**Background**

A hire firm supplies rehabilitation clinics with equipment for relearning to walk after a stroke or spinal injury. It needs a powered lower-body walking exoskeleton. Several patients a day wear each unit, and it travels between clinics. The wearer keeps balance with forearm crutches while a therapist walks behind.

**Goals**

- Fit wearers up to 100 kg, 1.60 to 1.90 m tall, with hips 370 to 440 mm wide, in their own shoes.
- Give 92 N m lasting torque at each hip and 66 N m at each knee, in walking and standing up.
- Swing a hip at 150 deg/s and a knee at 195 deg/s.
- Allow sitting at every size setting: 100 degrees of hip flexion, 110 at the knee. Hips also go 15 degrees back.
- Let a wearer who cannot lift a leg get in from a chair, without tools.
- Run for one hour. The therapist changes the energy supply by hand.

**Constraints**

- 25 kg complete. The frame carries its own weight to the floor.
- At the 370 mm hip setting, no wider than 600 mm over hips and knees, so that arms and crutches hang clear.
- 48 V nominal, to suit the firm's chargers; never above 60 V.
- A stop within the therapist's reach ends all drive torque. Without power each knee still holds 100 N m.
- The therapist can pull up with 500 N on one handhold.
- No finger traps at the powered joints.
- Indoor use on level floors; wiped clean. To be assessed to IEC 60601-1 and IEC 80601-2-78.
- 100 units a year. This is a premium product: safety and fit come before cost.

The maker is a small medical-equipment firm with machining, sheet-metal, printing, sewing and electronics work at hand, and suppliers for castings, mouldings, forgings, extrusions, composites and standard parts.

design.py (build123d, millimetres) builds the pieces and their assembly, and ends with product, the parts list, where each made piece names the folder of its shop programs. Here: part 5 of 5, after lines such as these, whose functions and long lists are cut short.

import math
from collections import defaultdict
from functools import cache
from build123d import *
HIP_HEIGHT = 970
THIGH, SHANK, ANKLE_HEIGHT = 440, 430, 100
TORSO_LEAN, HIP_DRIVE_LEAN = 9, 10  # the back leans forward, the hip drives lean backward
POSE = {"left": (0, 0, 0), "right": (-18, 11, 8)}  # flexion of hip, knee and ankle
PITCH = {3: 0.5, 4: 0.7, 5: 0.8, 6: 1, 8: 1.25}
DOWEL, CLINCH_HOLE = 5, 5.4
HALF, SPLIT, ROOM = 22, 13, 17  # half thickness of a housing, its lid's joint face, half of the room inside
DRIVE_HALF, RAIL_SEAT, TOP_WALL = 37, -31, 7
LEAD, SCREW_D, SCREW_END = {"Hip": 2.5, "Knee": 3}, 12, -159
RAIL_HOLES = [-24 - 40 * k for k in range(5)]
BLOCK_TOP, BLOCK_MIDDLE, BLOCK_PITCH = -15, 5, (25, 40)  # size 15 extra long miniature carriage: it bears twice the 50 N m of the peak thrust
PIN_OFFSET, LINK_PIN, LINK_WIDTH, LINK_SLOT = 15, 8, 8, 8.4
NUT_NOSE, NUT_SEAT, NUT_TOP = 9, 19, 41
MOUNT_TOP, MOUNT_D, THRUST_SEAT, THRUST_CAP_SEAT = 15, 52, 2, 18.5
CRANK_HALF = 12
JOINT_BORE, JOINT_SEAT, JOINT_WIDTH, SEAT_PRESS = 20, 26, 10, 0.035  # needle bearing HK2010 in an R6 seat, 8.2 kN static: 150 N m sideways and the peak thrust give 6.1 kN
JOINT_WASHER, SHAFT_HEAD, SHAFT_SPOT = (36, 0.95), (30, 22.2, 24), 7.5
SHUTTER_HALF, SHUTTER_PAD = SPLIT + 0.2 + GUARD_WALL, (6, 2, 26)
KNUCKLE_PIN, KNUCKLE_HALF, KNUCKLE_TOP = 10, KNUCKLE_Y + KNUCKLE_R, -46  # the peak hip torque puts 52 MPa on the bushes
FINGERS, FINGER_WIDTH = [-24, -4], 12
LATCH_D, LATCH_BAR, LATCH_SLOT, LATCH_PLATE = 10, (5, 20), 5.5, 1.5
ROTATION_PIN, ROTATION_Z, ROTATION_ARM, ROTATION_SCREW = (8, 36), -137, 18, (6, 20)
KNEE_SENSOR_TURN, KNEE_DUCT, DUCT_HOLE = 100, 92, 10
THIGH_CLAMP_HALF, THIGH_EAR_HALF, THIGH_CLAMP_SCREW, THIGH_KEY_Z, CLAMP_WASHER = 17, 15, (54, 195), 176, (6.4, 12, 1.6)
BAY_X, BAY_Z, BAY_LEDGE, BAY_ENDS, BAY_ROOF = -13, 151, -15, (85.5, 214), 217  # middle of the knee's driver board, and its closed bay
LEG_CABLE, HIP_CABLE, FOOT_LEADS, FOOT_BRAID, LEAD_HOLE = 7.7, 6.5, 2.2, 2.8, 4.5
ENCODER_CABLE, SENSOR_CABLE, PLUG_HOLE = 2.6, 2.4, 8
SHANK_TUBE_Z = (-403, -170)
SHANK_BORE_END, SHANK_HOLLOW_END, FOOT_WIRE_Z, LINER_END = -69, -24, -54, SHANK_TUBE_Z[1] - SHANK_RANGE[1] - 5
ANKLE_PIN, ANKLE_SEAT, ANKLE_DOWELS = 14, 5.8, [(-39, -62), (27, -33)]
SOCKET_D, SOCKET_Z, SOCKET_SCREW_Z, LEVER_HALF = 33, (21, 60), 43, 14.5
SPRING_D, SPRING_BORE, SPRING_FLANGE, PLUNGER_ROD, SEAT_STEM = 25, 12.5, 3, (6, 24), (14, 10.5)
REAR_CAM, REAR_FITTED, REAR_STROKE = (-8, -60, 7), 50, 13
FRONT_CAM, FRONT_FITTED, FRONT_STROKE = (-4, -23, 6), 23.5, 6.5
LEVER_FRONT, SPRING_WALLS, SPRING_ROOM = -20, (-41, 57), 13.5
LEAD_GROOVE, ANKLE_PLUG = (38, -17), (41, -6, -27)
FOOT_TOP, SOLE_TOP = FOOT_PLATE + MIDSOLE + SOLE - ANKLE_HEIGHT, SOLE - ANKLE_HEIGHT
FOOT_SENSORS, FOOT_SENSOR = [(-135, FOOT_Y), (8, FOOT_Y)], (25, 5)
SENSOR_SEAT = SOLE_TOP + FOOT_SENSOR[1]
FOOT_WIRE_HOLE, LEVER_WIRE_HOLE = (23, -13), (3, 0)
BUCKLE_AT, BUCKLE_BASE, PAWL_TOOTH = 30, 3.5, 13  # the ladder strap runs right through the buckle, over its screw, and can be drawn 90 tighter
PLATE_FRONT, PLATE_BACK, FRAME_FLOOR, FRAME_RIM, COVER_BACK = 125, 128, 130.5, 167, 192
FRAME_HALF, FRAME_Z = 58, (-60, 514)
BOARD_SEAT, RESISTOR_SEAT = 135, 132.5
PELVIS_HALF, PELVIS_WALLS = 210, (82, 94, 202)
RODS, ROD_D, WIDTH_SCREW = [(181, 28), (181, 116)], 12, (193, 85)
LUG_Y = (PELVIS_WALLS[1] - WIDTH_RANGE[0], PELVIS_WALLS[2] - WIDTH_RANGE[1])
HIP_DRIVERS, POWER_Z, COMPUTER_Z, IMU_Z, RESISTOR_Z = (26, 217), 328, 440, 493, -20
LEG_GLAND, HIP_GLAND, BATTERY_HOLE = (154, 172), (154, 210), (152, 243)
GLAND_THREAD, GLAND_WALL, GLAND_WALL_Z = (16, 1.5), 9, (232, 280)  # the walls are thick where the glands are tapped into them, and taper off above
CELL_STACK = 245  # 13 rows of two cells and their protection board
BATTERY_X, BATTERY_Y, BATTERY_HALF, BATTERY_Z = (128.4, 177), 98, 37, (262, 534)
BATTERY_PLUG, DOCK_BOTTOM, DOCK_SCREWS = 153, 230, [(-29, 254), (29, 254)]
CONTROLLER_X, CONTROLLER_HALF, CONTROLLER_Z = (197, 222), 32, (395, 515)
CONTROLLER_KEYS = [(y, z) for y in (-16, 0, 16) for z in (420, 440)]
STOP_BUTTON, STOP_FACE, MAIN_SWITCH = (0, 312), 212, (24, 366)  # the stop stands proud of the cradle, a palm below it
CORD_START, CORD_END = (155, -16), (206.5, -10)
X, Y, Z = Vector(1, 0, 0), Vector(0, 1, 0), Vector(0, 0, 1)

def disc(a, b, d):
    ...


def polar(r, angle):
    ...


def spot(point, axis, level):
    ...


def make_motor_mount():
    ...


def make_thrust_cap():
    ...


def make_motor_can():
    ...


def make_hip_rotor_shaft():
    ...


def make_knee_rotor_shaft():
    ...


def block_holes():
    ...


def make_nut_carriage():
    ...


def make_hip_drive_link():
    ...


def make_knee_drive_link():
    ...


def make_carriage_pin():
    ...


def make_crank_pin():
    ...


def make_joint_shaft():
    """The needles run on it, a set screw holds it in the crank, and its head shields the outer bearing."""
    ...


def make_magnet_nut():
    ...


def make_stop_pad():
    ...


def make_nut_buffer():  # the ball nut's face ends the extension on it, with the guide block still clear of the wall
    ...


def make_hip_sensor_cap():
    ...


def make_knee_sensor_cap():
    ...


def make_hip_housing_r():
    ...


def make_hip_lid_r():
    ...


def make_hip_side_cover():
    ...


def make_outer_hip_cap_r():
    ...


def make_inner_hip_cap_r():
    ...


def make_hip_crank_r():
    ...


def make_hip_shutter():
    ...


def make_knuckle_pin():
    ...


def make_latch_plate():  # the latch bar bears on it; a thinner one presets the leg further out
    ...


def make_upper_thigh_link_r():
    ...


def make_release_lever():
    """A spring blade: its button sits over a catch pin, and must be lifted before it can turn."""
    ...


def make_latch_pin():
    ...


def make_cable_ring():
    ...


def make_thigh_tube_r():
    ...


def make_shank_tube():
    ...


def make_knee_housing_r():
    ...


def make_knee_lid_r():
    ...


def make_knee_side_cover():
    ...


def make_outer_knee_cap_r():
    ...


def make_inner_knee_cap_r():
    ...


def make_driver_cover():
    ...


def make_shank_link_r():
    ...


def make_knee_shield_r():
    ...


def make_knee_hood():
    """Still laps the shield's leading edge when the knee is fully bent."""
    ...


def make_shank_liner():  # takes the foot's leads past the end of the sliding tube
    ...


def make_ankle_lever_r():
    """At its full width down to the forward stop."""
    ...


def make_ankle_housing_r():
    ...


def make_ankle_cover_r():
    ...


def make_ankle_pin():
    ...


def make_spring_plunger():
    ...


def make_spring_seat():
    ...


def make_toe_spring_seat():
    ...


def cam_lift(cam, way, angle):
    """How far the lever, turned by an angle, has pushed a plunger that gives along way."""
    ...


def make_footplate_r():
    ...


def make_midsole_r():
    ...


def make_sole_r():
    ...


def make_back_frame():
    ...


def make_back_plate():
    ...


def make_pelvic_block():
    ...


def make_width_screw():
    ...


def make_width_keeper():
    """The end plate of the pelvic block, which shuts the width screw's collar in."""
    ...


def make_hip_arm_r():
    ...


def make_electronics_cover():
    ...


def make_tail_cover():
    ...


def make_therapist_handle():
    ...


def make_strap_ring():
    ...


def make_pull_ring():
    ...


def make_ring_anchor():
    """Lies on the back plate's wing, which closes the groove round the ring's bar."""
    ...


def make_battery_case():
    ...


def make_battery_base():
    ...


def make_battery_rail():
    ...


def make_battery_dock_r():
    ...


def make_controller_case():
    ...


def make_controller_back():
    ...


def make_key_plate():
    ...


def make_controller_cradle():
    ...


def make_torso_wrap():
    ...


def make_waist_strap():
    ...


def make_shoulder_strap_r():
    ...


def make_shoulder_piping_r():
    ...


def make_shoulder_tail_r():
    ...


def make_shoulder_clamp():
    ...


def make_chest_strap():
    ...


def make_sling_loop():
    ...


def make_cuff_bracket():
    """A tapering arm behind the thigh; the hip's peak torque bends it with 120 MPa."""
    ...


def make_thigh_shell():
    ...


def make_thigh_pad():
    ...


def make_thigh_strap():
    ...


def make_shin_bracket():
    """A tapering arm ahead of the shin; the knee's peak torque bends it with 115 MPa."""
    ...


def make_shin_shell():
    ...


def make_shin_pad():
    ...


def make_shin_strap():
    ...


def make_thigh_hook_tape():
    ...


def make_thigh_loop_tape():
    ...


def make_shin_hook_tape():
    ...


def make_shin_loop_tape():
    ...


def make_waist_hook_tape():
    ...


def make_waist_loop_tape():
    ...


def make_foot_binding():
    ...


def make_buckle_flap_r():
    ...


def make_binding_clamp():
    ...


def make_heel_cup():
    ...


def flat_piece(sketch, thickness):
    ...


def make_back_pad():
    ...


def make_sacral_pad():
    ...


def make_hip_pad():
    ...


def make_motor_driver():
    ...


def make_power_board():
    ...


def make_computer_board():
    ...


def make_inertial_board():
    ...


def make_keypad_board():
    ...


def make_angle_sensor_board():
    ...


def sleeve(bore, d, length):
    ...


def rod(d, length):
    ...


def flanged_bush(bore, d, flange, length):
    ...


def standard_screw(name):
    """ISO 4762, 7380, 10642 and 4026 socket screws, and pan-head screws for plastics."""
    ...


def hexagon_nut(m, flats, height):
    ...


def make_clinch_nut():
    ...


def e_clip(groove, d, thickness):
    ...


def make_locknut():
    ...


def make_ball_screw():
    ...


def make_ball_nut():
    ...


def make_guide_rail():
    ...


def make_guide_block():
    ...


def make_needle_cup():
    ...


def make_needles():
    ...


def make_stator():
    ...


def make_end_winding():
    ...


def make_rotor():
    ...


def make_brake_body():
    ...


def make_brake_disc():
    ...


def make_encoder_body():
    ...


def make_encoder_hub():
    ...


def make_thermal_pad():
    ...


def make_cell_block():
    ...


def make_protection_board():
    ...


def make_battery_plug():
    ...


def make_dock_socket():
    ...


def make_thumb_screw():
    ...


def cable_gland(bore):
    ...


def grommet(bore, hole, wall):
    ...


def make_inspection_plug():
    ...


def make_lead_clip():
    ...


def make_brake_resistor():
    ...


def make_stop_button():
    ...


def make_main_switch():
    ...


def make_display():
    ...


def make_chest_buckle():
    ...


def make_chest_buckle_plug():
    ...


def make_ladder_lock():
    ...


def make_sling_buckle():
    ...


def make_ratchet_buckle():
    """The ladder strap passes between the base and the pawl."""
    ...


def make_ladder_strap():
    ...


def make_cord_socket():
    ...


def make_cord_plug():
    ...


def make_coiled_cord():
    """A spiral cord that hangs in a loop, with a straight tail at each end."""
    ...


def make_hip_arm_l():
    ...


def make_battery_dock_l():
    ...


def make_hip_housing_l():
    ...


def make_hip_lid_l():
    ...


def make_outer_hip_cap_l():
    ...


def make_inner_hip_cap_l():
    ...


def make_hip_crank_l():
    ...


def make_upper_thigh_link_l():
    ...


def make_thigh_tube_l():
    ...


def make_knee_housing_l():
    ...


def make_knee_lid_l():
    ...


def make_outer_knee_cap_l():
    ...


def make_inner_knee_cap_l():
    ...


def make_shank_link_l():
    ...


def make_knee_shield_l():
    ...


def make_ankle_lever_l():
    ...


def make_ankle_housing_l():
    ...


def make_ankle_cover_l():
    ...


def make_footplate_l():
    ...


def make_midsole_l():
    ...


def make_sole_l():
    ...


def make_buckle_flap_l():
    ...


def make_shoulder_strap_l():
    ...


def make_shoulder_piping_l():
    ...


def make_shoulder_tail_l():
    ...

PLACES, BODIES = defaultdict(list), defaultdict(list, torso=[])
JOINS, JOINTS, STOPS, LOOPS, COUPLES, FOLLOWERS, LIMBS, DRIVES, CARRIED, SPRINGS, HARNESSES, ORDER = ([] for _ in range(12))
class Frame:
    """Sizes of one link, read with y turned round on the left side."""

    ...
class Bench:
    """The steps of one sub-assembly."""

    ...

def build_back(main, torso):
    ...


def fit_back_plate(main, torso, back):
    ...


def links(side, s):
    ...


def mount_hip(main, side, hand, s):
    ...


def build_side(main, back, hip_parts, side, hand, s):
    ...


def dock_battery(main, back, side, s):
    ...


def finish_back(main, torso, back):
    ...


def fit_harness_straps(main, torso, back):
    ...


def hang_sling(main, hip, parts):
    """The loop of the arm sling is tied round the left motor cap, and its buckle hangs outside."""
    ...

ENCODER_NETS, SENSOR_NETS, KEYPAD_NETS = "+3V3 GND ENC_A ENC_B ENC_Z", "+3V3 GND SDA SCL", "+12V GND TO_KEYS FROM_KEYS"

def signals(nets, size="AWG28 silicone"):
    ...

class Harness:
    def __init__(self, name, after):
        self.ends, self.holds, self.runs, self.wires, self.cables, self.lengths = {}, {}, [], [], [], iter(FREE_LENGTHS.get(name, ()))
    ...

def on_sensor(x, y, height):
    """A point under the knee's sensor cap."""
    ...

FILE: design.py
def wire_foot(side, knee, shank, foot, knee_parts, parts):
    """The sensors' leads end in a plug under the ankle cover. From there a retractile cord runs up the shank; both its plugs pass the holes of the slit grommets."""
    ankle, under, s, (groove, floor) = shank.moved((0, 0, -SHANK)), SENSOR_SEAT - FOOT_SENSOR[1] / 2, knee.side, LEAD_GROOVE
    leads = Harness(f"{side} foot sensors", parts["sensors"][0])
    leads.end("plug", parts["housing"], "PicoBlade 4", foot, ANKLE_PLUG, -Z, X, fitted_in_place=True, mates=f"{side} shank cord.plug")
    for k, (key, point, out) in enumerate(zip(("toe", "heel"), FOOT_SENSORS, (-Y, Y))):
        leads.end(key, parts["sensors"][k], "lead", foot, spot(point, Z, under) + out * (FOOT_SENSOR[0] / 2), out, X, pitch=1)
        leads.connect("plug", key, [("+3V3", "AWG28 silicone red", 0.01), (key.upper(), "AWG28 silicone black", 0.01)], 1 + 2 * k)
    leads.hold("ball", foot, (-104, -92, SENSOR_SEAT), (1, 0.2, 0), by="tape", on=parts["plate"])
    leads.hold("arch", foot, (-34, -66, SENSOR_SEAT), (1, 0.7, 0), by="tape", on=parts["plate"])
    leads.hold("sole", foot, (FOOT_WIRE_HOLE[0], -25, under + 1.2), Y, by="tape", on=parts["plate"])
    leads.hold("ankle", foot, (*FOOT_WIRE_HOLE, FOOT_TOP + 1.5), Z, by=parts["grommet"])
    leads.hold("groove", foot, (groove, floor + 1.3, REAR_CAM[1]), Z, by="tape", on=parts["housing"])
    leads.run(foot, "toe", (-134, -93, under), (-126, -96, under), "ball", (-78, -86, under), "arch", (-8, -40, under), (6, -35, under), (19, -33, under), "sole")
    leads.run(foot, "heel", (10, -44, under), (20, -34, under), "sole")
    leads.run(foot, "sole", "ankle", (27, -14, -77), (35, -15, -73), "groove", "plug")

    cord = Harness(f"{side} shank cord", f"@{side} lower shank")
    cord.end("plug", parts["housing"], "PicoBlade 4", foot, ANKLE_PLUG, Z, X, mates=f"{side} foot sensors.plug")
    cord.plug("driver", knee_parts["driver"], "J6", after=f"@{side} foot", fitted_in_place=True, keyed="by its colour")
    cord.cable("retractile torsion-rated robot cable", FOOT_LEADS, "driver", "plug", "+3V3 TOE +3V3 HEEL")
    cord.hold("lever", ankle, (*LEVER_WIRE_HOLE, SOCKET_Z[0] + 1.5), Z, by=parts["lever grommet"])
    cord.hold("liner", shank, (0, 0, LINER_END + 1.5), Z, by=knee_parts["liner grommet"], after=f"@{side} foot")
    cord.hold("shank", shank, (0, 1.5 - CRANK_HALF, FOOT_WIRE_Z), Y, by=knee_parts["grommet"], after=f"@{side} foot")
    cord.hold("knee", knee, on_sensor(*polar(18, -125), FOOT_BRAID / 2), spot(polar(1, KNEE_SENSOR_TURN - 125), Y, 0), by=knee_parts["sensor cap"], after=knee_parts["sensor cap"])
    cord.run(foot, "plug", (41, -5, -9), (31, -2, -2), (20, 0, 5), ankle.point(11, 0, 14.5), "lever")
    coil = [(*polar(min(5.3, 44 - k), 45 * k), SHANK_TUBE_Z[0] + 6 + 3.8 * k) for k in range(1, 44)]  # its heat-set coil lets the shank be set longer
    cord.run(shank, "lever", *coil, "liner", (0, 2, FOOT_WIRE_Z - 12), "shank")
    cord.run(shank, "shank", (3, -22, -50), knee.point(22, -27, -34), knee.point(28, -25, -17), "knee", cover="braid")
    way = [on_sensor(*p) for p in ((0, -9, 4), (14, -4, 4), (25, -2, 4), (30, -5, 4), (37, -8, 4), (47, -6, 3.5), (56, -2.5, 3.5), (80, -2, 3.5), (KNEE_DUCT, -2, -4))]
    cord.run(knee, "knee", *way, (BAY_X + 1, -2, 89), (BAY_X - 3 * s, 7, 94), "driver")


def wire_battery(side, torso, pack, back, parts, socket):
    number, bottom = 1 + (torso.side > 0), BATTERY_Z[0]
    cores = [("GND", "AWG16 silicone black", 10), (f"BAT{number}", "AWG16 silicone red", 10)]
    inside = Harness(f"{side} pack leads", parts["guard"])
    inside.end("cells", parts["guard"], "solder", pack, (BATTERY_PLUG + 4, 0, BATTERY_Z[1] - CELL_STACK - 4.5), X, Y * pack.side, pitch=7.2)
    inside.end("plug", parts["plug"], "solder", pack, (BATTERY_PLUG - 4, 0, bottom + 6), -X, Y * pack.side, pitch=7.2)
    inside.connect("cells", "plug", cores)
    inside.run(pack, "cells", (169, 6, 282), (160, 15, 278), (146, 15, 274), (139, 7, 270), "plug")
    feed = Harness(f"{side} battery feed", socket)
    feed.end("dock", socket, "lead", pack, (BATTERY_PLUG, 0, bottom - 10), -Z, Y * pack.side, pitch=7.2)
    feed.plug("power", back["Power"], f"J{number}")
    feed.connect("power", "dock", cores)
    feed.run(torso, "dock", (153, 90, 240), spot(BATTERY_HOLE, Y, FRAME_HALF), (156, 49, 252), (170, 48, 278), (171, 45, 297), "power")


def wire_back(torso, back, controller):
    dump = Harness("brake resistor", back["board screw"])
    dump.plug("power", back["Power"], "J9")
    dump.hold("fork", torso, (140, 0, 24), Z)
    for key, z in (("low", 146), ("high", 240)):
        dump.hold(key, torso, (FRAME_FLOOR + 1.8, 0, z), Z, by="tape", on=back["frame"])
    for pin, (net, s) in enumerate((("VMOT", -1), ("DUMP", 1)), 1):
        dump.end(net, back["resistor"], "solder", torso, (RESISTOR_SEAT + 8.5, 25 * s, RESISTOR_Z), Y * s, Z)
        dump.connect("power", net, [(net, "AWG20 silicone brown", 1)], pin)
        dump.run(torso, net, (140, 35 * s, -12), (141, 26 * s, 2), (140, 6 * s, 10), "fork")
    dump.run(torso, "fork", "low", "high", (146, 0, 268), (163, 0, 288), (163, 0, 302), "power")

    for name, a, b, nets, way in (("computer link", ("Power", "J7"), ("Computer", "J1"), "+12V GND CANH CANL ENABLE VSENSE SAFE", [(152, 0, 377), (152, 0, 407)]),
                                  ("inertial link", ("Computer", "J2"), ("Inertial", "J1"), SENSOR_NETS, [(155, 0, 476)])):
        link = Harness(name, back["board screw"])
        for key, (board, ref) in (("a", a), ("b", b)):
            link.plug(key, back[board], ref)
        link.connect("a", "b", signals(nets))
        link.run(torso, "a", *way, "b", cover="twisted")

    switches = Harness("switches", back["switch nut"])
    switches.plug("power", back["Power"], "J8")
    for first, key, at, pitch, nets, way in ((1, "switch", spot(MAIN_SWITCH, X, COVER_BACK - 18), 5, "SWITCH GND", [(155, 4, 352), (160, 14, 332), (160, 36, 336), (160, 38, 358), (162, 30, 366)]),
                                             (3, "stop", spot(STOP_BUTTON, X, STOP_FACE - 20), 3, "STOP_A STOP_B STOP_C STOP_D", [(160, -8, 362), (166, -30, 356), (168, -32, 332), (170, -14, 318)])):
        switches.end(key, back[key], "solder", torso, at, -X, Z, pitch=pitch)
        switches.connect("power", key, [(net, "AWG24 silicone " + ("black" if net == "GND" else "violet"), 1.2) for net in nets.split()], first)
        switches.run(torso, "power", *way, key)

    for name, socket, board, ref, at, way in (("back socket", back["socket"], back["Computer"], "J3", (*CORD_START, FRAME_Z[1] - 8), [(157, -22, 488), (156, -16, 470)]),
                                              ("controller socket", controller["socket"], controller["board"], "J1", (*CORD_END, CONTROLLER_Z[1] - 8), [])):
        tail = Harness(name, socket)
        tail.end("socket", socket, "lead", torso, at, -Z, Y, pitch=1.1)
        tail.plug("board", board, ref)
        tail.connect("board", "socket", signals(KEYPAD_NETS, "AWG26 PTFE"))
        tail.run(torso, "socket", *way, "board")


def lay_out():
    main, torso = Bench(), Frame(Pos(0, 0, HIP_HEIGHT) * Rot(0, -TORSO_LEAN, 0))
    back = build_back(main, torso)
    sides = [("left", "L", -1), ("right", "R", 1)]
    hips = [mount_hip(main, *side) for side in sides]
    fit_back_plate(main, torso, back)
    for hip_parts, side in zip(hips, sides):
        build_side(main, back, hip_parts, *side)
    finish_back(main, torso, back)
    fit_harness_straps(main, torso, back)
    hang_sling(main, links("left", -1)[1], hips[0])
    for side, _, s in sides:
        dock_battery(main, back, side, s)


def made(folder, material, finish, **more):
    return {"folder": folder, "material": material, "finish": finish, **more}


def bought(name, material, finish, grams, **more):
    return {"bought": name, "material": material, "finish": finish, "grams": grams, **more}


def dowel(d, length):
    return bought(f"hardened dowel pin {d} m6 x {length}, steel, DIN 6325", "hardened steel, 60 HRC", "ground steel", round(math.pi / 4 * d * d * length * 0.00785, 1))


def thread(male, d, pitch, start, end):
    return {"male": male, "d": d, "pitch": pitch, "from": list(start), "to": list(end)}


def key_tongue(number, y, z):
    inside = CONTROLLER_X[1] - 2
    return {"name": f"key {number}", "of": "Key plate-1", "box": [[inside - 1.8, y - 6.4, z - 6.4], [inside + 3.6, y + 6.4, z + 11]], "at": links("right", 1)[0].point(inside - 0.4, y, z + 11), "axis": [0, 1, 0], "range": [0, 2]}  # as far as the switch, which gives 0.25 more


def width_thread(s):
    return thread(False, 8, PITCH[8], *(spot(WIDTH_SCREW, Y, s * (LUG_Y[1] - depth)) for depth in (4, 20)))


def copies(name, piece):
    return [place * piece for place in PLACES[name]]


ALLOY, ANODISED, BLACK_PLASTIC, BLACK_CLOTH, CARBON = "aluminium 7075-T6", "black anodised", "black plastic", "black fabric", "#2c2c30 plastic"
MOTOR = "frameless torque motor 50 x 36, bore 26, 1.08 N m, 48 V 10 A"
BALL_SCREW = {kind: f"ball screw and nut 12 x {lead}, thread 156 long, 5 kN, nut with M20 x 1 nose, ends machined to order" for kind, lead in LEAD.items()}
GUIDE = "profile rail and carriage miniature 15, extra long, 182 long, tapped from below, 8.3 kN, static pitch moment 100 N m"
BRAKE = "permanent-magnet power-off brake 2 N m, 24 V 11 W, bore 8, 56 x 32, flange"  # holds 117 N m at a straight knee and 196 at 90 degrees
ENCODER = "magnetic kit encoder, bore 8, 4096 steps, A B Z, 3.3 V, JST GH socket"
SPRING = "die spring ISO 10243, heavy load, hole 25, rod 12.5, free length 51, 157 N/mm"
SEAT_THREAD = thread(True, SEAT_STEM[0], 1, Z * -SEAT_STEM[1], Z * (-SPRING_FLANGE - 1.5))
SEAT_NUTS = [thread(False, SEAT_STEM[0], 1, (x, 0, cam[1]), (x + wall, 0, cam[1])) for x, cam, wall in zip(SPRING_WALLS, (FRONT_CAM, REAR_CAM), (-6, 8))]
GLAND_SEATS = [thread(False, *GLAND_THREAD, *(spot(p, Y, s * y) for y in (FRAME_HALF, FRAME_HALF - GLAND_WALL))) for p in (LEG_GLAND, HIP_GLAND) for s in (-1, 1)]
JOINT_BEARING = "drawn cup needle bearing HK2010, 20 x 26 x 10"
CORD = "spiral cable 4 x 0.14 PUR with moulded M8 plugs"
THRUST_BEARING = "angular contact ball bearing 7000, 10 x 26 x 8"
CELLS = "lithium-ion block 13S2P of 18650 cells, 48 V 5 Ah 30 A, with protection board and thermistor"

if __name__ == "__main__":
    lay_out()
    assembly = Compound(children=[
        *copies("Back frame", make_back_frame()),  # Back frame
        *copies("Pelvic block", make_pelvic_block()),  # Pelvic block
        *copies("Back plate", make_back_plate()),  # Back plate
        *copies("Hip arm L", make_hip_arm_l()),  # Hip arm L
        *copies("Hip arm R", make_hip_arm_r()),  # Hip arm R
        *copies("Width screw", make_width_screw()),  # Width screw
        *copies("Width keeper", make_width_keeper()),  # Width keeper
        *copies("Electronics cover", make_electronics_cover()),  # Electronics cover
        *copies("Tail cover", make_tail_cover()),  # Tail cover
        *copies("Therapist handle", make_therapist_handle()),  # Therapist handle
        *copies("Battery case", make_battery_case()),  # Battery case
        *copies("Battery base", make_battery_base()),  # Battery base
        *copies("Battery rail", make_battery_rail()),  # Battery rail
        *copies("Battery dock L", make_battery_dock_l()),  # Battery dock L
        *copies("Battery dock R", make_battery_dock_r()),  # Battery dock R
        *copies("Controller case", make_controller_case()),  # Controller case
        *copies("Controller back", make_controller_back()),  # Controller back
        *copies("Key plate", make_key_plate()),  # Key plate
        *copies("Controller cradle", make_controller_cradle()),  # Controller cradle
        *copies("Motor mount", make_motor_mount()),  # Motor mount
        *copies("Thrust cap", make_thrust_cap()),  # Thrust cap
        *copies("Motor can", make_motor_can()),  # Motor can
        *copies("Hip rotor shaft", make_hip_rotor_shaft()),  # Hip rotor shaft
        *copies("Knee rotor shaft", make_knee_rotor_shaft()),  # Knee rotor shaft
        *copies("Nut carriage", make_nut_carriage()),  # Nut carriage
        *copies("Hip drive link", make_hip_drive_link()),  # Hip drive link
        *copies("Knee drive link", make_knee_drive_link()),  # Knee drive link
        *copies("Carriage pin", make_carriage_pin()),  # Carriage pin
        *copies("Crank pin", make_crank_pin()),  # Crank pin
        *copies("Knuckle pin", make_knuckle_pin()),  # Knuckle pin
        *copies("Joint shaft", make_joint_shaft()),  # Joint shaft
        *copies("Magnet nut", make_magnet_nut()),  # Magnet nut
        *copies("Stop pad", make_stop_pad()),  # Stop pad
        *copies("Nut buffer", make_nut_buffer()),  # Nut buffer
        *copies("Hip housing L", make_hip_housing_l()),  # Hip housing L
        *copies("Hip housing R", make_hip_housing_r()),  # Hip housing R
        *copies("Hip lid L", make_hip_lid_l()),  # Hip lid L
        *copies("Hip lid R", make_hip_lid_r()),  # Hip lid R
        *copies("Hip side cover", make_hip_side_cover()),  # Hip side cover
        *copies("Outer hip cap L", make_outer_hip_cap_l()),  # Outer hip cap L
        *copies("Outer hip cap R", make_outer_hip_cap_r()),  # Outer hip cap R
        *copies("Inner hip cap L", make_inner_hip_cap_l()),  # Inner hip cap L
        *copies("Inner hip cap R", make_inner_hip_cap_r()),  # Inner hip cap R
        *copies("Hip sensor cap", make_hip_sensor_cap()),  # Hip sensor cap
        *copies("Hip crank L", make_hip_crank_l()),  # Hip crank L
        *copies("Hip crank R", make_hip_crank_r()),  # Hip crank R
        *copies("Hip shutter", make_hip_shutter()),  # Hip shutter
        *copies("Upper thigh link L", make_upper_thigh_link_l()),  # Upper thigh link L
        *copies("Upper thigh link R", make_upper_thigh_link_r()),  # Upper thigh link R
        *copies("Release lever", make_release_lever()),  # Release lever
        *copies("Latch pin", make_latch_pin()),  # Latch pin
        *copies("Latch plate", make_latch_plate()),  # Latch plate
        *copies("Cable ring", make_cable_ring()),  # Cable ring

        *copies("Thigh tube L", make_thigh_tube_l()),  # Thigh tube L
        *copies("Thigh tube R", make_thigh_tube_r()),  # Thigh tube R
        *copies("Shank tube", make_shank_tube()),  # Shank tube
        *copies("Knee housing L", make_knee_housing_l()),  # Knee housing L
        *copies("Knee housing R", make_knee_housing_r()),  # Knee housing R
        *copies("Knee lid L", make_knee_lid_l()),  # Knee lid L
        *copies("Knee lid R", make_knee_lid_r()),  # Knee lid R
        *copies("Knee side cover", make_knee_side_cover()),  # Knee side cover
        *copies("Outer knee cap L", make_outer_knee_cap_l()),  # Outer knee cap L
        *copies("Outer knee cap R", make_outer_knee_cap_r()),  # Outer knee cap R
        *copies("Inner knee cap L", make_inner_knee_cap_l()),  # Inner knee cap L
        *copies("Inner knee cap R", make_inner_knee_cap_r()),  # Inner knee cap R
        *copies("Knee sensor cap", make_knee_sensor_cap()),  # Knee sensor cap
        *copies("Driver cover", make_driver_cover()),  # Driver cover
        *copies("Shank link L", make_shank_link_l()),  # Shank link L
        *copies("Shank link R", make_shank_link_r()),  # Shank link R
        *copies("Knee shield L", make_knee_shield_l()),  # Knee shield L
        *copies("Knee shield R", make_knee_shield_r()),  # Knee shield R
        *copies("Knee hood", make_knee_hood()),  # Knee hood
        *copies("Shank liner", make_shank_liner()),  # Shank liner
        *copies("Ankle lever L", make_ankle_lever_l()),  # Ankle lever L
        *copies("Ankle lever R", make_ankle_lever_r()),  # Ankle lever R
        *copies("Ankle housing L", make_ankle_housing_l()),  # Ankle housing L
        *copies("Ankle housing R", make_ankle_housing_r()),  # Ankle housing R
        *copies("Ankle cover L", make_ankle_cover_l()),  # Ankle cover L
        *copies("Ankle cover R", make_ankle_cover_r()),  # Ankle cover R
        *copies("Ankle pin", make_ankle_pin()),  # Ankle pin
        *copies("Spring plunger", make_spring_plunger()),  # Spring plunger
        *copies("Spring seat", make_spring_seat()),  # Spring seat
        *copies("Toe spring seat", make_toe_spring_seat()),  # Toe spring seat
        *copies("Footplate L", make_footplate_l()),  # Footplate L
        *copies("Footplate R", make_footplate_r()),  # Footplate R
        *copies("Midsole L", make_midsole_l()),  # Midsole L
        *copies("Midsole R", make_midsole_r()),  # Midsole R
        *copies("Sole L", make_sole_l()),  # Sole L
        *copies("Sole R", make_sole_r()),  # Sole R
        *copies("Heel cup", make_heel_cup()),  # Heel cup
        *copies("Foot binding", make_foot_binding()),  # Foot binding
        *copies("Buckle flap L", make_buckle_flap_l()),  # Buckle flap L
        *copies("Buckle flap R", make_buckle_flap_r()),  # Buckle flap R
        *copies("Binding clamp", make_binding_clamp()),  # Binding clamp
        *copies("Cuff bracket", make_cuff_bracket()),  # Cuff bracket
        *copies("Thigh shell", make_thigh_shell()),  # Thigh shell
        *copies("Thigh pad", make_thigh_pad()),  # Thigh pad
        *copies("Thigh strap", make_thigh_strap()),  # Thigh strap
        *copies("Shin bracket", make_shin_bracket()),  # Shin bracket
        *copies("Shin shell", make_shin_shell()),  # Shin shell
        *copies("Shin pad", make_shin_pad()),  # Shin pad
        *copies("Shin strap", make_shin_strap()),  # Shin strap
        *copies("Torso wrap", make_torso_wrap()),  # Torso wrap
        *copies("Waist strap", make_waist_strap()),  # Waist strap
        *copies("Thigh hook tape", make_thigh_hook_tape()),  # Thigh hook tape
        *copies("Thigh loop tape", make_thigh_loop_tape()),  # Thigh loop tape
        *copies("Shin hook tape", make_shin_hook_tape()),  # Shin hook tape
        *copies("Shin loop tape", make_shin_loop_tape()),  # Shin loop tape
        *copies("Waist hook tape", make_waist_hook_tape()),  # Waist hook tape
        *copies("Waist loop tape", make_waist_loop_tape()),  # Waist loop tape
        *copies("Shoulder strap L", make_shoulder_strap_l()),  # Shoulder strap L
        *copies("Shoulder strap R", make_shoulder_strap_r()),  # Shoulder strap R
        *copies("Shoulder piping L", make_shoulder_piping_l()),  # Shoulder piping L
        *copies("Shoulder piping R", make_shoulder_piping_r()),  # Shoulder piping R
        *copies("Shoulder tail L", make_shoulder_tail_l()),  # Shoulder tail L
        *copies("Shoulder tail R", make_shoulder_tail_r()),  # Shoulder tail R
        *copies("Chest strap", make_chest_strap()),  # Chest strap
        *copies("Sling loop", make_sling_loop()),  # Sling loop
        *copies("Back pad", make_back_pad()),  # Back pad
        *copies("Sacral pad", make_sacral_pad()),  # Sacral pad
        *copies("Hip pad", make_hip_pad()),  # Hip pad
        *copies("Ring anchor", make_ring_anchor()),  # Ring anchor
        *copies("Shoulder clamp", make_shoulder_clamp()),  # Shoulder clamp
        *copies("Motor driver", make_motor_driver()),  # Motor driver
        *copies("Power board", make_power_board()),  # Power board
        *copies("Computer board", make_computer_board()),  # Computer board
        *copies("Inertial board", make_inertial_board()),  # Inertial board
        *copies("Keypad board", make_keypad_board()),  # Keypad board
        *copies("Angle sensor board", make_angle_sensor_board()),  # Angle sensor board
        *copies("Hip ball screw", make_ball_screw()),  # Hip ball screw
        *copies("Hip ball nut", make_ball_nut()),  # Hip ball nut
        *copies("Knee ball screw", make_ball_screw()),  # Knee ball screw
        *copies("Knee ball nut", make_ball_nut()),  # Knee ball nut
        *copies("Guide rail", make_guide_rail()),  # Guide rail
        *copies("Guide block", make_guide_block()),  # Guide block
        *copies("Motor stator", make_stator()),  # Motor stator
        *copies("Motor winding", make_end_winding()),  # Motor winding
        *copies("Motor rotor", make_rotor()),  # Motor rotor
        *copies("Brake body", make_brake_body()),  # Brake body
        *copies("Brake disc", make_brake_disc()),  # Brake disc
        *copies("Motor encoder", make_encoder_body()),  # Motor encoder
        *copies("Encoder hub", make_encoder_hub()),  # Encoder hub
        *copies("Sensor magnet", flat_piece(disc(0, 0, 8), 3)),  # Sensor magnet
        *copies("Needle bearing cup", make_needle_cup()),  # Needle bearing cup
        *copies("Needle bearing needles", make_needles()),  # Needle bearing needles
        *copies("Thrust washer", sleeve(JOINT_SEAT + 0.1, *JOINT_WASHER)),  # Thrust washer
        *copies("Bearing 688 outer ring", sleeve(11, 16, 5)),  # Bearing 688 outer ring
        *copies("Bearing 688 inner ring", sleeve(8, 10.6, 5)),  # Bearing 688 inner ring
        *copies("Bearing 7000 outer ring", sleeve(15.4, 26, 8)),  # Bearing 7000 outer ring
        *copies("Bearing 7000 inner ring", sleeve(10, 15.2, 8)),  # Bearing 7000 inner ring
        *copies("Link bush", sleeve(LINK_PIN + 0.02, LINK_PIN + 2, LINK_WIDTH)),  # Link bush
        *copies("Knuckle bush", sleeve(KNUCKLE_PIN + 0.02, KNUCKLE_PIN + 2, FINGER_WIDTH)),  # Knuckle bush
        *copies("Ankle bush", flanged_bush(ANKLE_PIN, ANKLE_PIN + 2, 22, 12)),  # Ankle bush
        *copies("Dowel 5x12", rod(DOWEL, 12)),  # Dowel 5x12
        *copies("Coupling pin", rod(3, 24)),  # Coupling pin
        *copies("Lever stop pin", rod(3, 8)),  # Lever stop pin
        *copies("Latch bar", rod(*LATCH_BAR)),  # Latch bar
        *copies("Rotation pin", rod(*ROTATION_PIN)),  # Rotation pin
        *copies("Shutter pad", flat_piece(disc(0, 0, SHUTTER_PAD[0]), SHUTTER_PAD[1])),  # Shutter pad
        *copies("Guide rod", sleeve(7, ROD_D - 0.02, PELVIS_HALF - PELVIS_WALLS[0])),  # Guide rod
        *copies("Ankle spring", sleeve(SPRING_BORE, SPRING_D, REAR_FITTED)),  # Ankle spring
        *copies("Ankle spring pressed", sleeve(SPRING_BORE, SPRING_D, REAR_FITTED - cam_lift(REAR_CAM, X, POSE["right"][2]))),  # Ankle spring pressed
        *copies("Toe spring", sleeve(SPRING_BORE, SPRING_D, FRONT_FITTED)),  # Toe spring
        *copies("Locknut", make_locknut()),  # Locknut
        *copies("Clinch nut M4", make_clinch_nut()),  # Clinch nut M4
        *copies("Large washer M4", sleeve(4.3, 12, 1)),  # Large washer M4
        *copies("Washer M6", sleeve(*CLAMP_WASHER)),  # Washer M6
        *copies("Wave washer", sleeve(LATCH_D + 0.4, 16, 0.5)),  # Wave washer
        *copies("Latch clip", e_clip(8, 16, 1)),  # Latch clip
        *copies("Thermal pad", make_thermal_pad()),  # Thermal pad
        *copies("Foot load sensor", flat_piece(disc(0, 0, FOOT_SENSOR[0]), FOOT_SENSOR[1])),  # Foot load sensor
        *copies("Cell block", make_cell_block()),  # Cell block
        *copies("Protection board", make_protection_board()),  # Protection board
        *copies("Battery plug", make_battery_plug()),  # Battery plug
        *copies("Dock socket", make_dock_socket()),  # Dock socket
        *copies("Battery lock screw", make_thumb_screw()),  # Battery lock screw
        *copies("Leg cable gland", cable_gland(LEG_CABLE)),  # Leg cable gland
        *copies("Hip cable gland", cable_gland(HIP_CABLE)),  # Hip cable gland
        *copies("Strap ring", make_strap_ring()),  # Strap ring
        *copies("Pull ring", make_pull_ring()),  # Pull ring
        *copies("Sling buckle", make_sling_buckle()),  # Sling buckle
        *copies("Hip grommet", grommet(HIP_CABLE, 11, HALF - ROOM)),  # Hip grommet
        *copies("Phase sleeve", sleeve(6.2, 6.95, TOP_WALL + THRUST_CAP_SEAT)),  # Phase sleeve
        *copies("Signal sleeve", sleeve(6.2, 6.95, TOP_WALL)),  # Signal sleeve
        *copies("Footplate sleeve", sleeve(6.2, 6.95, FOOT_TOP - SENSOR_SEAT)),  # Footplate sleeve
        *copies("Lead clip", make_lead_clip()),  # Lead clip
        *copies("Inspection plug", make_inspection_plug()),  # Inspection plug
        *copies("Duct grommet", sleeve(8, DUCT_HOLE, 3)),  # Duct grommet
        *copies("Lead grommet", sleeve(FOOT_LEADS, LEAD_HOLE, 3)),  # Lead grommet
        *copies("Cord grommet", sleeve(FOOT_LEADS, PLUG_HOLE + 0.2, 3)),  # Cord grommet
        *copies("Cord socket", make_cord_socket()),  # Cord socket
        *copies("Cord plug", make_cord_plug()),  # Cord plug
        *copies("Coiled cord", make_coiled_cord()),  # Coiled cord
        *copies("Brake resistor", make_brake_resistor()),  # Brake resistor
        *copies("Stop button", make_stop_button()),  # Stop button
        *copies("Main switch", make_main_switch()),  # Main switch
        *copies("Stop button nut", hexagon_nut(16, 19, 3)),  # Stop button nut
        *copies("Main switch nut", hexagon_nut(12, 14, 2)),  # Main switch nut
        *copies("Display", make_display()),  # Display
        *copies("Ladder lock", make_ladder_lock()),  # Ladder lock
        *copies("Chest buckle", make_chest_buckle()),  # Chest buckle
        *copies("Chest buckle plug", make_chest_buckle_plug()),  # Chest buckle plug
        *copies("Ratchet buckle", make_ratchet_buckle()),  # Ratchet buckle
        *copies("Ladder strap", make_ladder_strap()),  # Ladder strap
        *copies("Button screw M3x5", standard_screw("ISO7380 M3x5")),  # Button screw M3x5
        *copies("Button screw M3x6", standard_screw("ISO7380 M3x6")),  # Button screw M3x6
        *copies("Button screw M3x8", standard_screw("ISO7380 M3x8")),  # Button screw M3x8
        *copies("Button screw M3x12", standard_screw("ISO7380 M3x12")),  # Button screw M3x12
        *copies("Button screw M3x16", standard_screw("ISO7380 M3x16")),  # Button screw M3x16
        *copies("Button screw M4x8", standard_screw("ISO7380 M4x8")),  # Button screw M4x8
        *copies("Button screw M4x10", standard_screw("ISO7380 M4x10")),  # Button screw M4x10
        *copies("Button screw M4x12", standard_screw("ISO7380 M4x12")),  # Button screw M4x12
        *copies("Cap screw M3x8", standard_screw("ISO4762 M3x8")),  # Cap screw M3x8
        *copies("Cap screw M3x40", standard_screw("ISO4762 M3x40")),  # Cap screw M3x40
        *copies("Cap screw M4x25", standard_screw("ISO4762 M4x25")),  # Cap screw M4x25
        *copies("Cap screw M5x16", standard_screw("ISO4762 M5x16")),  # Cap screw M5x16
        *copies("Cap screw M5x20", standard_screw("ISO4762 M5x20")),  # Cap screw M5x20
        *copies("Cap screw M5x25", standard_screw("ISO4762 M5x25")),  # Cap screw M5x25
        *copies("Cap screw M6x25", standard_screw("ISO4762 M6x25")),  # Cap screw M6x25
        *copies("Countersunk screw M3x12", standard_screw("ISO10642 M3x12")),  # Countersunk screw M3x12
        *copies("Countersunk screw M4x10", standard_screw("ISO10642 M4x10")),  # Countersunk screw M4x10
        *copies("Countersunk screw M4x12", standard_screw("ISO10642 M4x12")),  # Countersunk screw M4x12
        *copies("Countersunk screw M4x16", standard_screw("ISO10642 M4x16")),  # Countersunk screw M4x16
        *copies("Countersunk screw M5x16", standard_screw("ISO10642 M5x16")),  # Countersunk screw M5x16
        *copies("Set screw M4x10", standard_screw("ISO4026 M4x10")),  # Set screw M4x10
        *copies("Set screw M5x8", standard_screw("ISO4026 M5x8")),  # Set screw M5x8
        *copies("Set screw M6x8", standard_screw("ISO4026 M6x8")),  # Set screw M6x8
        *copies("Set screw M6x20", standard_screw("ISO4026 M6x20")),  # Set screw M6x20
        *copies("Set screw M8x12", standard_screw("ISO4026 M8x12")),  # Set screw M8x12
        *copies("Plastics screw", standard_screw("TAPPING 2.9x9.5")),  # Plastics screw
    ])

    product = {
        "name": "Powered gait-training exoskeleton",
        "yearly": 100,
        "pieces": {
            "Back frame": made("back_frame", "aluminium 6061-T6", ANODISED, threads=GLAND_SEATS),
            "Pelvic block": made("pelvic_block", "aluminium 6061-T6", ANODISED),
            "Back plate": made("back_plate", "aluminium 6061-T6", ANODISED),
            "Hip arm L": made("hip_arm_l", ALLOY, ANODISED, threads=[width_thread(-1)]),
            "Hip arm R": made("hip_arm_r", ALLOY, ANODISED, threads=[width_thread(1)]),
            "Width screw": made("width_screw", "stainless steel 303", "stainless steel", threads=[thread(True, 8, PITCH[8], Z * -68, Z * -11)]),
            "Width keeper": made("width_keeper", "aluminium 6061-T6", ANODISED),
            "Electronics cover": made("electronics_cover", "PA12", BLACK_PLASTIC),
            "Tail cover": made("tail_cover", "PA12", BLACK_PLASTIC),
            "Therapist handle": made("therapist_handle", "aluminium 6061-T4", ANODISED),
            "Battery case": made("battery_case", "PA12", "#38383c plastic"),
            "Battery base": made("battery_base", "PA12", BLACK_PLASTIC),
            "Battery rail": made("battery_rail", "aluminium 6061-T6", ANODISED),
            "Battery dock L": made("battery_dock_l", "PA12", "#38383c plastic"),
            "Battery dock R": made("battery_dock_r", "PA12", "#38383c plastic"),
            "Controller case": made("controller_case", "PA12", BLACK_PLASTIC),
            "Controller back": made("controller_back", "PA12", BLACK_PLASTIC),
            "Key plate": made("key_plate", "PA12", "grey plastic"),
            "Controller cradle": made("controller_cradle", "PA12", BLACK_PLASTIC),
            "Motor mount": made("motor_mount", ALLOY, "aluminium"),
            "Thrust cap": made("thrust_cap", ALLOY, "aluminium"),
            "Motor can": made("motor_can", "aluminium 6061-T6", ANODISED),
            "Hip rotor shaft": made("hip_rotor_shaft", ALLOY, "aluminium"),
            "Knee rotor shaft": made("knee_rotor_shaft", ALLOY, "aluminium"),
            "Nut carriage": made("nut_carriage", ALLOY, "aluminium"),
            "Hip drive link": made("hip_drive_link", ALLOY, "aluminium"),
            "Knee drive link": made("knee_drive_link", ALLOY, "aluminium"),
            "Carriage pin": made("carriage_pin", "bearing steel 100Cr6", "ground steel"),
            "Crank pin": made("crank_pin", "bearing steel 100Cr6", "ground steel"),
            "Knuckle pin": made("knuckle_pin", "bearing steel 100Cr6", "ground steel"),
            "Joint shaft": made("joint_shaft", "case-hardening steel 16MnCr5", "blackened steel", threads=[thread(False, 12, 1, Z * -20, Z * -6)]),
            "Magnet nut": made("magnet_nut", ALLOY, ANODISED, threads=[thread(True, 12, 1, Z * 4, Z * 12)]),
            "Stop pad": made("stop_pad", "rubber NBR", "black rubber"),
            "Nut buffer": made("nut_buffer", "rubber NBR", "black rubber"),
            "Hip housing L": made("hip_housing_l", ALLOY, ANODISED),
            "Hip housing R": made("hip_housing_r", ALLOY, ANODISED),
            "Hip lid L": made("hip_lid_l", ALLOY, ANODISED),
            "Hip lid R": made("hip_lid_r", ALLOY, ANODISED),
            "Hip side cover": made("hip_side_cover", "phenolic laminate", CARBON),
            "Outer hip cap L": made("outer_hip_cap_l", "PA12", BLACK_PLASTIC),
            "Outer hip cap R": made("outer_hip_cap_r", "PA12", BLACK_PLASTIC),
            "Inner hip cap L": made("inner_hip_cap_l", "PA12", BLACK_PLASTIC),
            "Inner hip cap R": made("inner_hip_cap_r", "PA12", BLACK_PLASTIC),
            "Hip sensor cap": made("hip_sensor_cap", "PA12", BLACK_PLASTIC),
            "Hip crank L": made("hip_crank_l", ALLOY, ANODISED),
            "Hip crank R": made("hip_crank_r", ALLOY, ANODISED),
            "Hip shutter": made("hip_shutter", "PA12", BLACK_PLASTIC),
            "Upper thigh link L": made("upper_thigh_link_l", ALLOY, ANODISED),
            "Upper thigh link R": made("upper_thigh_link_r", ALLOY, ANODISED),
            "Release lever": made("release_lever", "stainless spring steel 301", "stainless steel"),
            "Latch pin": made("latch_pin", "alloy steel 42CrMo4", "nickel"),
            "Latch plate": made("latch_plate", "stainless spring steel 301", "stainless steel"),
            "Cable ring": made("cable_ring", "stainless spring steel 301", "stainless steel"),
            "Thigh tube L": made("thigh_tube_l", ALLOY, ANODISED),
            "Thigh tube R": made("thigh_tube_r", ALLOY, ANODISED),
            "Shank tube": made("shank_tube", ALLOY, ANODISED),
            "Knee housing L": made("knee_housing_l", ALLOY, ANODISED),
            "Knee housing R": made("knee_housing_r", ALLOY, ANODISED),
            "Knee lid L": made("knee_lid_l", ALLOY, ANODISED),
            "Knee lid R": made("knee_lid_r", ALLOY, ANODISED),
            "Knee side cover": made("knee_side_cover", "phenolic laminate", CARBON),
            "Outer knee cap L": made("outer_knee_cap_l", "PA12", BLACK_PLASTIC),
            "Outer knee cap R": made("outer_knee_cap_r", "PA12", BLACK_PLASTIC),
            "Inner knee cap L": made("inner_knee_cap_l", "PA12", BLACK_PLASTIC),
            "Inner knee cap R": made("inner_knee_cap_r", "PA12", BLACK_PLASTIC),
            "Knee sensor cap": made("knee_sensor_cap", "PA12", BLACK_PLASTIC),
            "Driver cover": made("driver_cover", "PA12", BLACK_PLASTIC),
            "Shank link L": made("shank_link_l", ALLOY, ANODISED),
            "Shank link R": made("shank_link_r", ALLOY, ANODISED),
            "Knee shield L": made("knee_shield_l", "PA12", BLACK_PLASTIC),
            "Knee shield R": made("knee_shield_r", "PA12", BLACK_PLASTIC),
            "Knee hood": made("knee_hood", "PA12", BLACK_PLASTIC),
            "Shank liner": made("shank_liner", "PA12", BLACK_PLASTIC),
            "Ankle lever L": made("ankle_lever_l", ALLOY, ANODISED),
            "Ankle lever R": made("ankle_lever_r", ALLOY, ANODISED),
            "Ankle housing L": made("ankle_housing_l", ALLOY, ANODISED, threads=SEAT_NUTS),
            "Ankle housing R": made("ankle_housing_r", ALLOY, ANODISED, threads=SEAT_NUTS),
            "Ankle cover L": made("ankle_cover_l", ALLOY, ANODISED),
            "Ankle cover R": made("ankle_cover_r", ALLOY, ANODISED),
            "Ankle pin": made("ankle_pin", "stainless steel 303", "stainless steel"),
            "Spring plunger": made("spring_plunger", "alloy steel 42CrMo4", "nickel"),
            "Spring seat": made("spring_seat", ALLOY, ANODISED, threads=[SEAT_THREAD]),
            "Toe spring seat": made("toe_spring_seat", ALLOY, ANODISED, threads=[SEAT_THREAD]),
            "Footplate L": made("footplate_l", ALLOY, ANODISED),
            "Footplate R": made("footplate_r", ALLOY, ANODISED),
            "Midsole L": made("midsole_l", "foam", "black rubber"),
            "Midsole R": made("midsole_r", "foam", "black rubber"),
            "Sole L": made("sole_l", "rubber NR", "#d9622b rubber"),
            "Sole R": made("sole_r", "rubber NR", "#d9622b rubber"),
            "Heel cup": made("heel_cup", "aluminium 5052-H32", ANODISED),
            "Foot binding": made("foot_binding", "fabric", BLACK_CLOTH),
            "Buckle flap L": made("buckle_flap_l", "fabric", BLACK_CLOTH),
            "Buckle flap R": made("buckle_flap_r", "fabric", BLACK_CLOTH),
            "Binding clamp": made("binding_clamp", "aluminium 5052-H32", ANODISED),
            "Cuff bracket": made("cuff_bracket", ALLOY, ANODISED),
            "Thigh shell": made("thigh_shell", "aluminium 6061-T6", ANODISED),
            "Thigh pad": made("thigh_pad", "foam", BLACK_CLOTH),
            "Thigh strap": made("thigh_strap", "fabric", BLACK_CLOTH),
            "Shin bracket": made("shin_bracket", ALLOY, ANODISED),
            "Shin shell": made("shin_shell", "aluminium 6061-T6", ANODISED),
            "Shin pad": made("shin_pad", "foam", BLACK_CLOTH),
            "Shin strap": made("shin_strap", "fabric", BLACK_CLOTH),
            "Torso wrap": made("torso_wrap", "fabric", BLACK_CLOTH),
            "Waist strap": made("waist_strap", "fabric", BLACK_CLOTH),
            "Thigh hook tape": made("thigh_hook_tape", "fabric", BLACK_CLOTH),
            "Thigh loop tape": made("thigh_loop_tape", "fabric", BLACK_CLOTH),
            "Shin hook tape": made("shin_hook_tape", "fabric", BLACK_CLOTH),
            "Shin loop tape": made("shin_loop_tape", "fabric", BLACK_CLOTH),
            "Waist hook tape": made("waist_hook_tape", "fabric", BLACK_CLOTH),
            "Waist loop tape": made("waist_loop_tape", "fabric", BLACK_CLOTH),
            "Shoulder strap L": made("shoulder_strap_l", "fabric", BLACK_CLOTH),
            "Shoulder strap R": made("shoulder_strap_r", "fabric", BLACK_CLOTH),
            "Shoulder piping L": made("shoulder_piping_l", "fabric", "#c8282d fabric"),
            "Shoulder piping R": made("shoulder_piping_r", "fabric", "#c8282d fabric"),
            "Shoulder tail L": made("shoulder_tail_l", "fabric", BLACK_CLOTH),
            "Shoulder tail R": made("shoulder_tail_r", "fabric", BLACK_CLOTH),
            "Chest strap": made("chest_strap", "fabric", BLACK_CLOTH),
            "Sling loop": made("sling_loop", "fabric", BLACK_CLOTH),
            "Back pad": made("back_pad", "foam", BLACK_CLOTH),
            "Sacral pad": made("sacral_pad", "foam", BLACK_CLOTH),
            "Hip pad": made("hip_pad", "foam", BLACK_CLOTH),
            "Ring anchor": made("ring_anchor", "aluminium 6061-T6", ANODISED),
            "Shoulder clamp": made("shoulder_clamp", "aluminium 6061-T6", ANODISED),
            "Motor driver": made("motor_driver", "FR4", "green"),
            "Power board": made("power_board", "FR4", "green"),
            "Computer board": made("computer_board", "FR4", "green"),
            "Inertial board": made("inertial_board", "FR4", "green"),
            "Keypad board": made("keypad_board", "FR4", "green"),
            "Angle sensor board": made("angle_sensor_board", "FR4", "green"),
            "Hip ball screw": bought(BALL_SCREW["Hip"], "bearing steel", "bright steel", 150, threads=[thread(True, 10, 1, Z * 17, Z * 22.8)]),
            "Hip ball nut": bought(BALL_SCREW["Hip"], "bearing steel", "grey steel", 68, threads=[thread(True, 20, 1, Z * NUT_NOSE, Z * NUT_SEAT)]),
            "Knee ball screw": bought(BALL_SCREW["Knee"], "bearing steel", "bright steel", 150, threads=[thread(True, 10, 1, Z * 17, Z * 22.8)]),
            "Knee ball nut": bought(BALL_SCREW["Knee"], "bearing steel", "grey steel", 68, threads=[thread(True, 20, 1, Z * NUT_NOSE, Z * NUT_SEAT)]),
            "Guide rail": bought(GUIDE, "bearing steel", "bright steel", 192, threads=[thread(False, 4, PITCH[4], (RAIL_SEAT, 0, z), (RAIL_SEAT + 8, 0, z)) for z in RAIL_HOLES]),
            "Guide block": bought(GUIDE, "bearing steel", "grey steel", 110, threads=[thread(False, 3, PITCH[3], (BLOCK_TOP, *p), (BLOCK_TOP - 4, *p)) for p in block_holes()]),
            "Motor stator": bought(MOTOR, "laminated silicon steel", "steel", 230),
            "Motor winding": bought(MOTOR, "copper, potted", "copper", 16),
            "Motor rotor": bought(MOTOR, "steel ring with neodymium magnets", "nickel", 98),
            "Brake body": bought(BRAKE, "mild steel S235", "zinc steel", 345),
            "Brake disc": bought(BRAKE, "steel hub, aluminium disc with linings", "dark grey steel", 25),
            "Motor encoder": bought(ENCODER, "PBT-GF30", "black plastic", 14),
            "Encoder hub": bought(ENCODER, "aluminium", "aluminium", 2),
            "Sensor magnet": bought("neodymium disc magnet 8 x 3, magnetised across its diameter", "neodymium", "nickel", 1.1),
            "Needle bearing cup": bought(JOINT_BEARING, "case-hardened sheet steel", "bright steel", 6.8),
            "Needle bearing needles": bought(JOINT_BEARING, "bearing steel 100Cr6 needles in a steel cage", "bright steel", 5.2),
            "Thrust washer": bought("polymer thrust washer 26 x 36 x 1", "acetal (POM)", BLACK_PLASTIC, 0.7),
            "Bearing 688 outer ring": {"bought": "BEARING 688"},
            "Bearing 688 inner ring": {"bought": "BEARING 688"},
            "Bearing 7000 outer ring": bought(THRUST_BEARING, "bearing steel", "steel", 14),
            "Bearing 7000 inner ring": bought(THRUST_BEARING, "bearing steel", "steel", 6),
            "Link bush": bought("wrapped composite bush 8 x 10 x 8", "steel, bronze and PTFE", "bronze", 1.7),
            "Knuckle bush": bought("wrapped composite bush 10 x 12 x 12", "steel, bronze and PTFE", "bronze", 3.1),
            "Ankle bush": bought("wrapped composite collar bearing 14 x 16 x 12, collar 22", "steel, bronze and PTFE", "bronze", 5.5),
            "Dowel 5x12": dowel(DOWEL, 12),
            "Coupling pin": dowel(3, 24),
            "Lever stop pin": dowel(3, 8),
            "Latch bar": dowel(*LATCH_BAR),
            "Rotation pin": dowel(*ROTATION_PIN),
            "Shutter pad": bought("self-adhesive felt pad 6 x 2", "felt", BLACK_CLOTH, 0.02),
            "Guide rod": bought("hollow guide shaft 12 h6 x 7 x 128, hardened and ground", "hardened shaft steel", "steel", 75),
            "Ankle spring": bought(SPRING, "spring steel", "red paint", 72),
            "Ankle spring pressed": bought(SPRING, "spring steel", "red paint", 72),
            "Toe spring": bought("die spring ISO 10243, medium load, hole 25, rod 12.5, free length 25, 147 N/mm", "spring steel", "blue paint", 28),
            "Locknut": bought("bearing locknut M10 x 1", "steel C45", "blackened steel", 5, threads=[thread(False, 10, 1, Z * 0, Z * 5)]),
            "Clinch nut M4": {"bought": "CLINCH M4"},
            "Large washer M4": bought("large or penny washer ISO7093 M4, 12 x 1, zinc steel", "mild steel S235", "zinc steel", 0.8),
            "Washer M6": {"bought": "ISO7089 M6"},
            "Wave washer": bought("wave spring washer 10.4 x 16, free height 1.5", "spring steel", "blackened steel", 0.4),
            "Latch clip": {"bought": "DIN6799 8"},
            "Thermal pad": bought("thermal gap pad 36 x 18 x 5", "silicone", "blue rubber", 7),
            "Foot load sensor": bought("flat force sensor 25 x 5, 1 kN, resistive, with leads", "stainless steel 304", "steel", 6),
            "Cell block": bought(CELLS, "lithium-ion cells", "#2f8f5b plastic", 1190),
            "Protection board": bought(CELLS, "FR4", "green", 22),
            "Battery plug": bought("blind-mate battery connector, 2 socket contacts, 60 V 30 A", "PA6", "yellow plastic", 4),
            "Dock socket": bought("blind-mate battery connector, 2 pin contacts, 60 V 30 A", "PA6", "yellow plastic", 4),
            "Battery lock screw": bought("knurled thumb screw DIN 464 M4 x 10", "stainless steel 303", "blackened steel", 8, threads=[thread(True, 4, PITCH[4], Z * 0, Z * -10)]),
            "Leg cable gland": bought("cable gland M16 x 1.5 for 6 to 10 mm", "PA6", BLACK_PLASTIC, 6, threads=[thread(True, 16, 1.5, Z * 0, Z * -8)]),
            "Hip cable gland": bought("cable gland M16 x 1.5 for 4 to 8 mm", "PA6", BLACK_PLASTIC, 6, threads=[thread(True, 16, 1.5, Z * 0, Z * -8)]),
            "Strap ring": bought("welded rectangular ring 40 x 13 x 3", "stainless steel 304", "stainless steel", 6),
            "Pull ring": bought("welded D-ring 40 x 31 x 3", "stainless steel 304", "stainless steel", 7),
            "Sling buckle": bought("side release buckle 25, socket half", "acetal (POM)", "#8d949e plastic", 8),
            "Hip grommet": bought("rubber grommet 6.5 x 11 x 5", "rubber", "black rubber", 1),
            "Phase sleeve": bought("insulating sleeving 6.2 x 7, 25.5 long", "PA6", "white plastic", 0.3),
            "Signal sleeve": bought("insulating sleeving 6.2 x 7, 7 long", "PA6", "white plastic", 0.1),
            "Footplate sleeve": bought("insulating sleeving 6.2 x 7, 5 long", "PA6", "white plastic", 0.1),
            "Lead clip": bought("self-adhesive cable clip for 2.4 mm", "PA6", BLACK_PLASTIC, 0.2),
            "Inspection plug": bought("push-in blanking plug for a 14 mm hole, head 18", "HDPE", BLACK_PLASTIC, 0.6),
            "Duct grommet": bought("rubber sleeve grommet 8 x 10 x 3", "rubber", "black rubber", 0.1),
            "Lead grommet": bought("rubber sleeve grommet 2.2 x 4.5 x 3", "rubber", "black rubber", 0.1),
            "Cord grommet": bought("slit rubber sleeve grommet 2.2 x 8.2 x 3", "rubber", "black rubber", 0.2),
            "Cord socket": bought("panel socket M8, 4 poles, snap-in, with leads", "PA6", BLACK_PLASTIC, 2),
            "Cord plug": bought(CORD, "TPU", "black rubber", 2),
            "Coiled cord": bought(CORD, "TPU", "black rubber", 60),
            "Brake resistor": bought("aluminium-housed resistor 10 ohm 50 W with built-in thermal fuse 130 C", "aluminium", "brass", 32),
            "Stop button": bought("emergency stop button 16 mm, 29 mm head, twist release, 2 NC, 60 V 2 A", "PA6", "red plastic", 20, threads=[thread(True, 16, 1, Z * 0, Z * -10)]),
            "Main switch": bought("latching push switch 12 mm, 60 V 2 A", "stainless steel 304", "steel", 9, threads=[thread(True, 12, 0.75, Z * 0, Z * -10)]),
            "Stop button nut": bought("panel nut M16 x 1", "brass C360", "nickel", 3, threads=[thread(False, 16, 1, Z * 0, Z * 3)]),
            "Main switch nut": bought("panel nut M12 x 0.75", "brass C360", "nickel", 1, threads=[thread(False, 12, 0.75, Z * 0, Z * 2)]),
            "Display": bought("OLED display module 1.54 inch, 128 x 64, I2C, 3.3 V", "glass", "#101820 plastic", 9),
            "Ladder lock": bought("ladder lock buckle 25", "acetal (POM)", BLACK_PLASTIC, 5),
            "Chest buckle": bought("side release buckle 25", "acetal (POM)", "grey plastic", 5),
            "Chest buckle plug": bought("side release buckle 25", "acetal (POM)", "grey plastic", 4),
            "Ratchet buckle": bought("binding ratchet buckle 20", "aluminium", "aluminium", 24, threads=[thread(False, 4, PITCH[4], Z * 0, Z * BUCKLE_BASE)]),
            "Ladder strap": bought("toothed ladder strap 20 x 200 for a binding ratchet buckle", "TPU", BLACK_PLASTIC, 9),
            "Button screw M3x5": {"bought": "ISO7380 M3x5"},
            "Button screw M3x6": {"bought": "ISO7380 M3x6"},
            "Button screw M3x8": {"bought": "ISO7380 M3x8"},
            "Button screw M3x12": {"bought": "ISO7380 M3x12"},
            "Button screw M3x16": {"bought": "ISO7380 M3x16"},
            "Button screw M4x8": {"bought": "ISO7380 M4x8"},
            "Button screw M4x10": {"bought": "ISO7380 M4x10"},
            "Button screw M4x12": {"bought": "ISO7380 M4x12"},
            "Cap screw M3x8": {"bought": "ISO4762 M3x8"},
            "Cap screw M3x40": {"bought": "ISO4762 M3x40"},
            "Cap screw M4x25": {"bought": "ISO4762 M4x25"},
            "Cap screw M5x16": {"bought": "ISO4762 M5x16"},
            "Cap screw M5x20": {"bought": "ISO4762 M5x20"},
            "Cap screw M5x25": {"bought": "ISO4762 M5x25"},
            "Cap screw M6x25": {"bought": "ISO4762 M6x25"},
            "Countersunk screw M3x12": {"bought": "ISO10642 M3x12"},
            "Countersunk screw M4x10": {"bought": "ISO10642 M4x10"},
            "Countersunk screw M4x12": {"bought": "ISO10642 M4x12"},
            "Countersunk screw M4x16": {"bought": "ISO10642 M4x16"},
            "Countersunk screw M5x16": {"bought": "ISO10642 M5x16"},
            "Set screw M4x10": {"bought": "ISO4026 M4x10"},
            "Set screw M5x8": {"bought": "ISO4026 M5x8"},
            "Set screw M6x8": {"bought": "ISO4026 M6x8"},
            "Set screw M6x20": {"bought": "ISO4026 M6x20"},
            "Set screw M8x12": {"bought": "ISO4026 M8x12"},
            "Plastics screw": {"bought": "TAPPING 2.9x9.5"},
        },
        "bodies": BODIES,
        "joins": JOINS,
        "joints": JOINTS,
        "stops": STOPS,
        "followers": FOLLOWERS,
        "loops": LOOPS,
        "couples": COUPLES,
        "drives": DRIVES,
        "springs": SPRINGS,
        "limbs": LIMBS + [key_tongue(k, *key) for k, key in enumerate(CONTROLLER_KEYS, 1)],
        "tools": CARRIED,  # the wearer's trunk and limbs, each as one weight at its middle
        "harnesses": HARNESSES,
        "order": ORDER,
        "balances": True,  # it walks, and its wearer keeps the balance with crutches
        "stands": False,  # it is strapped to its wearer, and the therapist holds it by the handles
        "show": [
            {"move": {"right hip": 40, "right knee": 54}, "seconds": 0.8},
            {"move": {"right hip": 42, "right knee": -5, "left hip": -14, "left knee": 8}, "seconds": 0.7},
            {"move": {"right hip": 18, "right knee": -11, "left hip": 22, "left knee": 65}, "seconds": 0.8},
            {"move": {"right hip": 3, "right knee": -2, "left hip": 24, "left knee": 6}, "seconds": 0.7},
            {"move": {"right hip": 103, "right knee": 79, "left hip": 85, "left knee": 90}, "seconds": 1.6},
            {"move": {"right hip": 0, "right knee": 0, "left hip": 0, "left knee": 0}, "seconds": 1.6},
        ],
        "spec": {"grams": 25000, "volts": 48, "run_hours": 1,
                 "loads": [*({"joint": drive["joint"], "newton_metres": drive["rated"]} for drive in DRIVES), {"on": "Therapist handle-1", "newtons": 500, "way": [0, 0, 1]}]},
    }
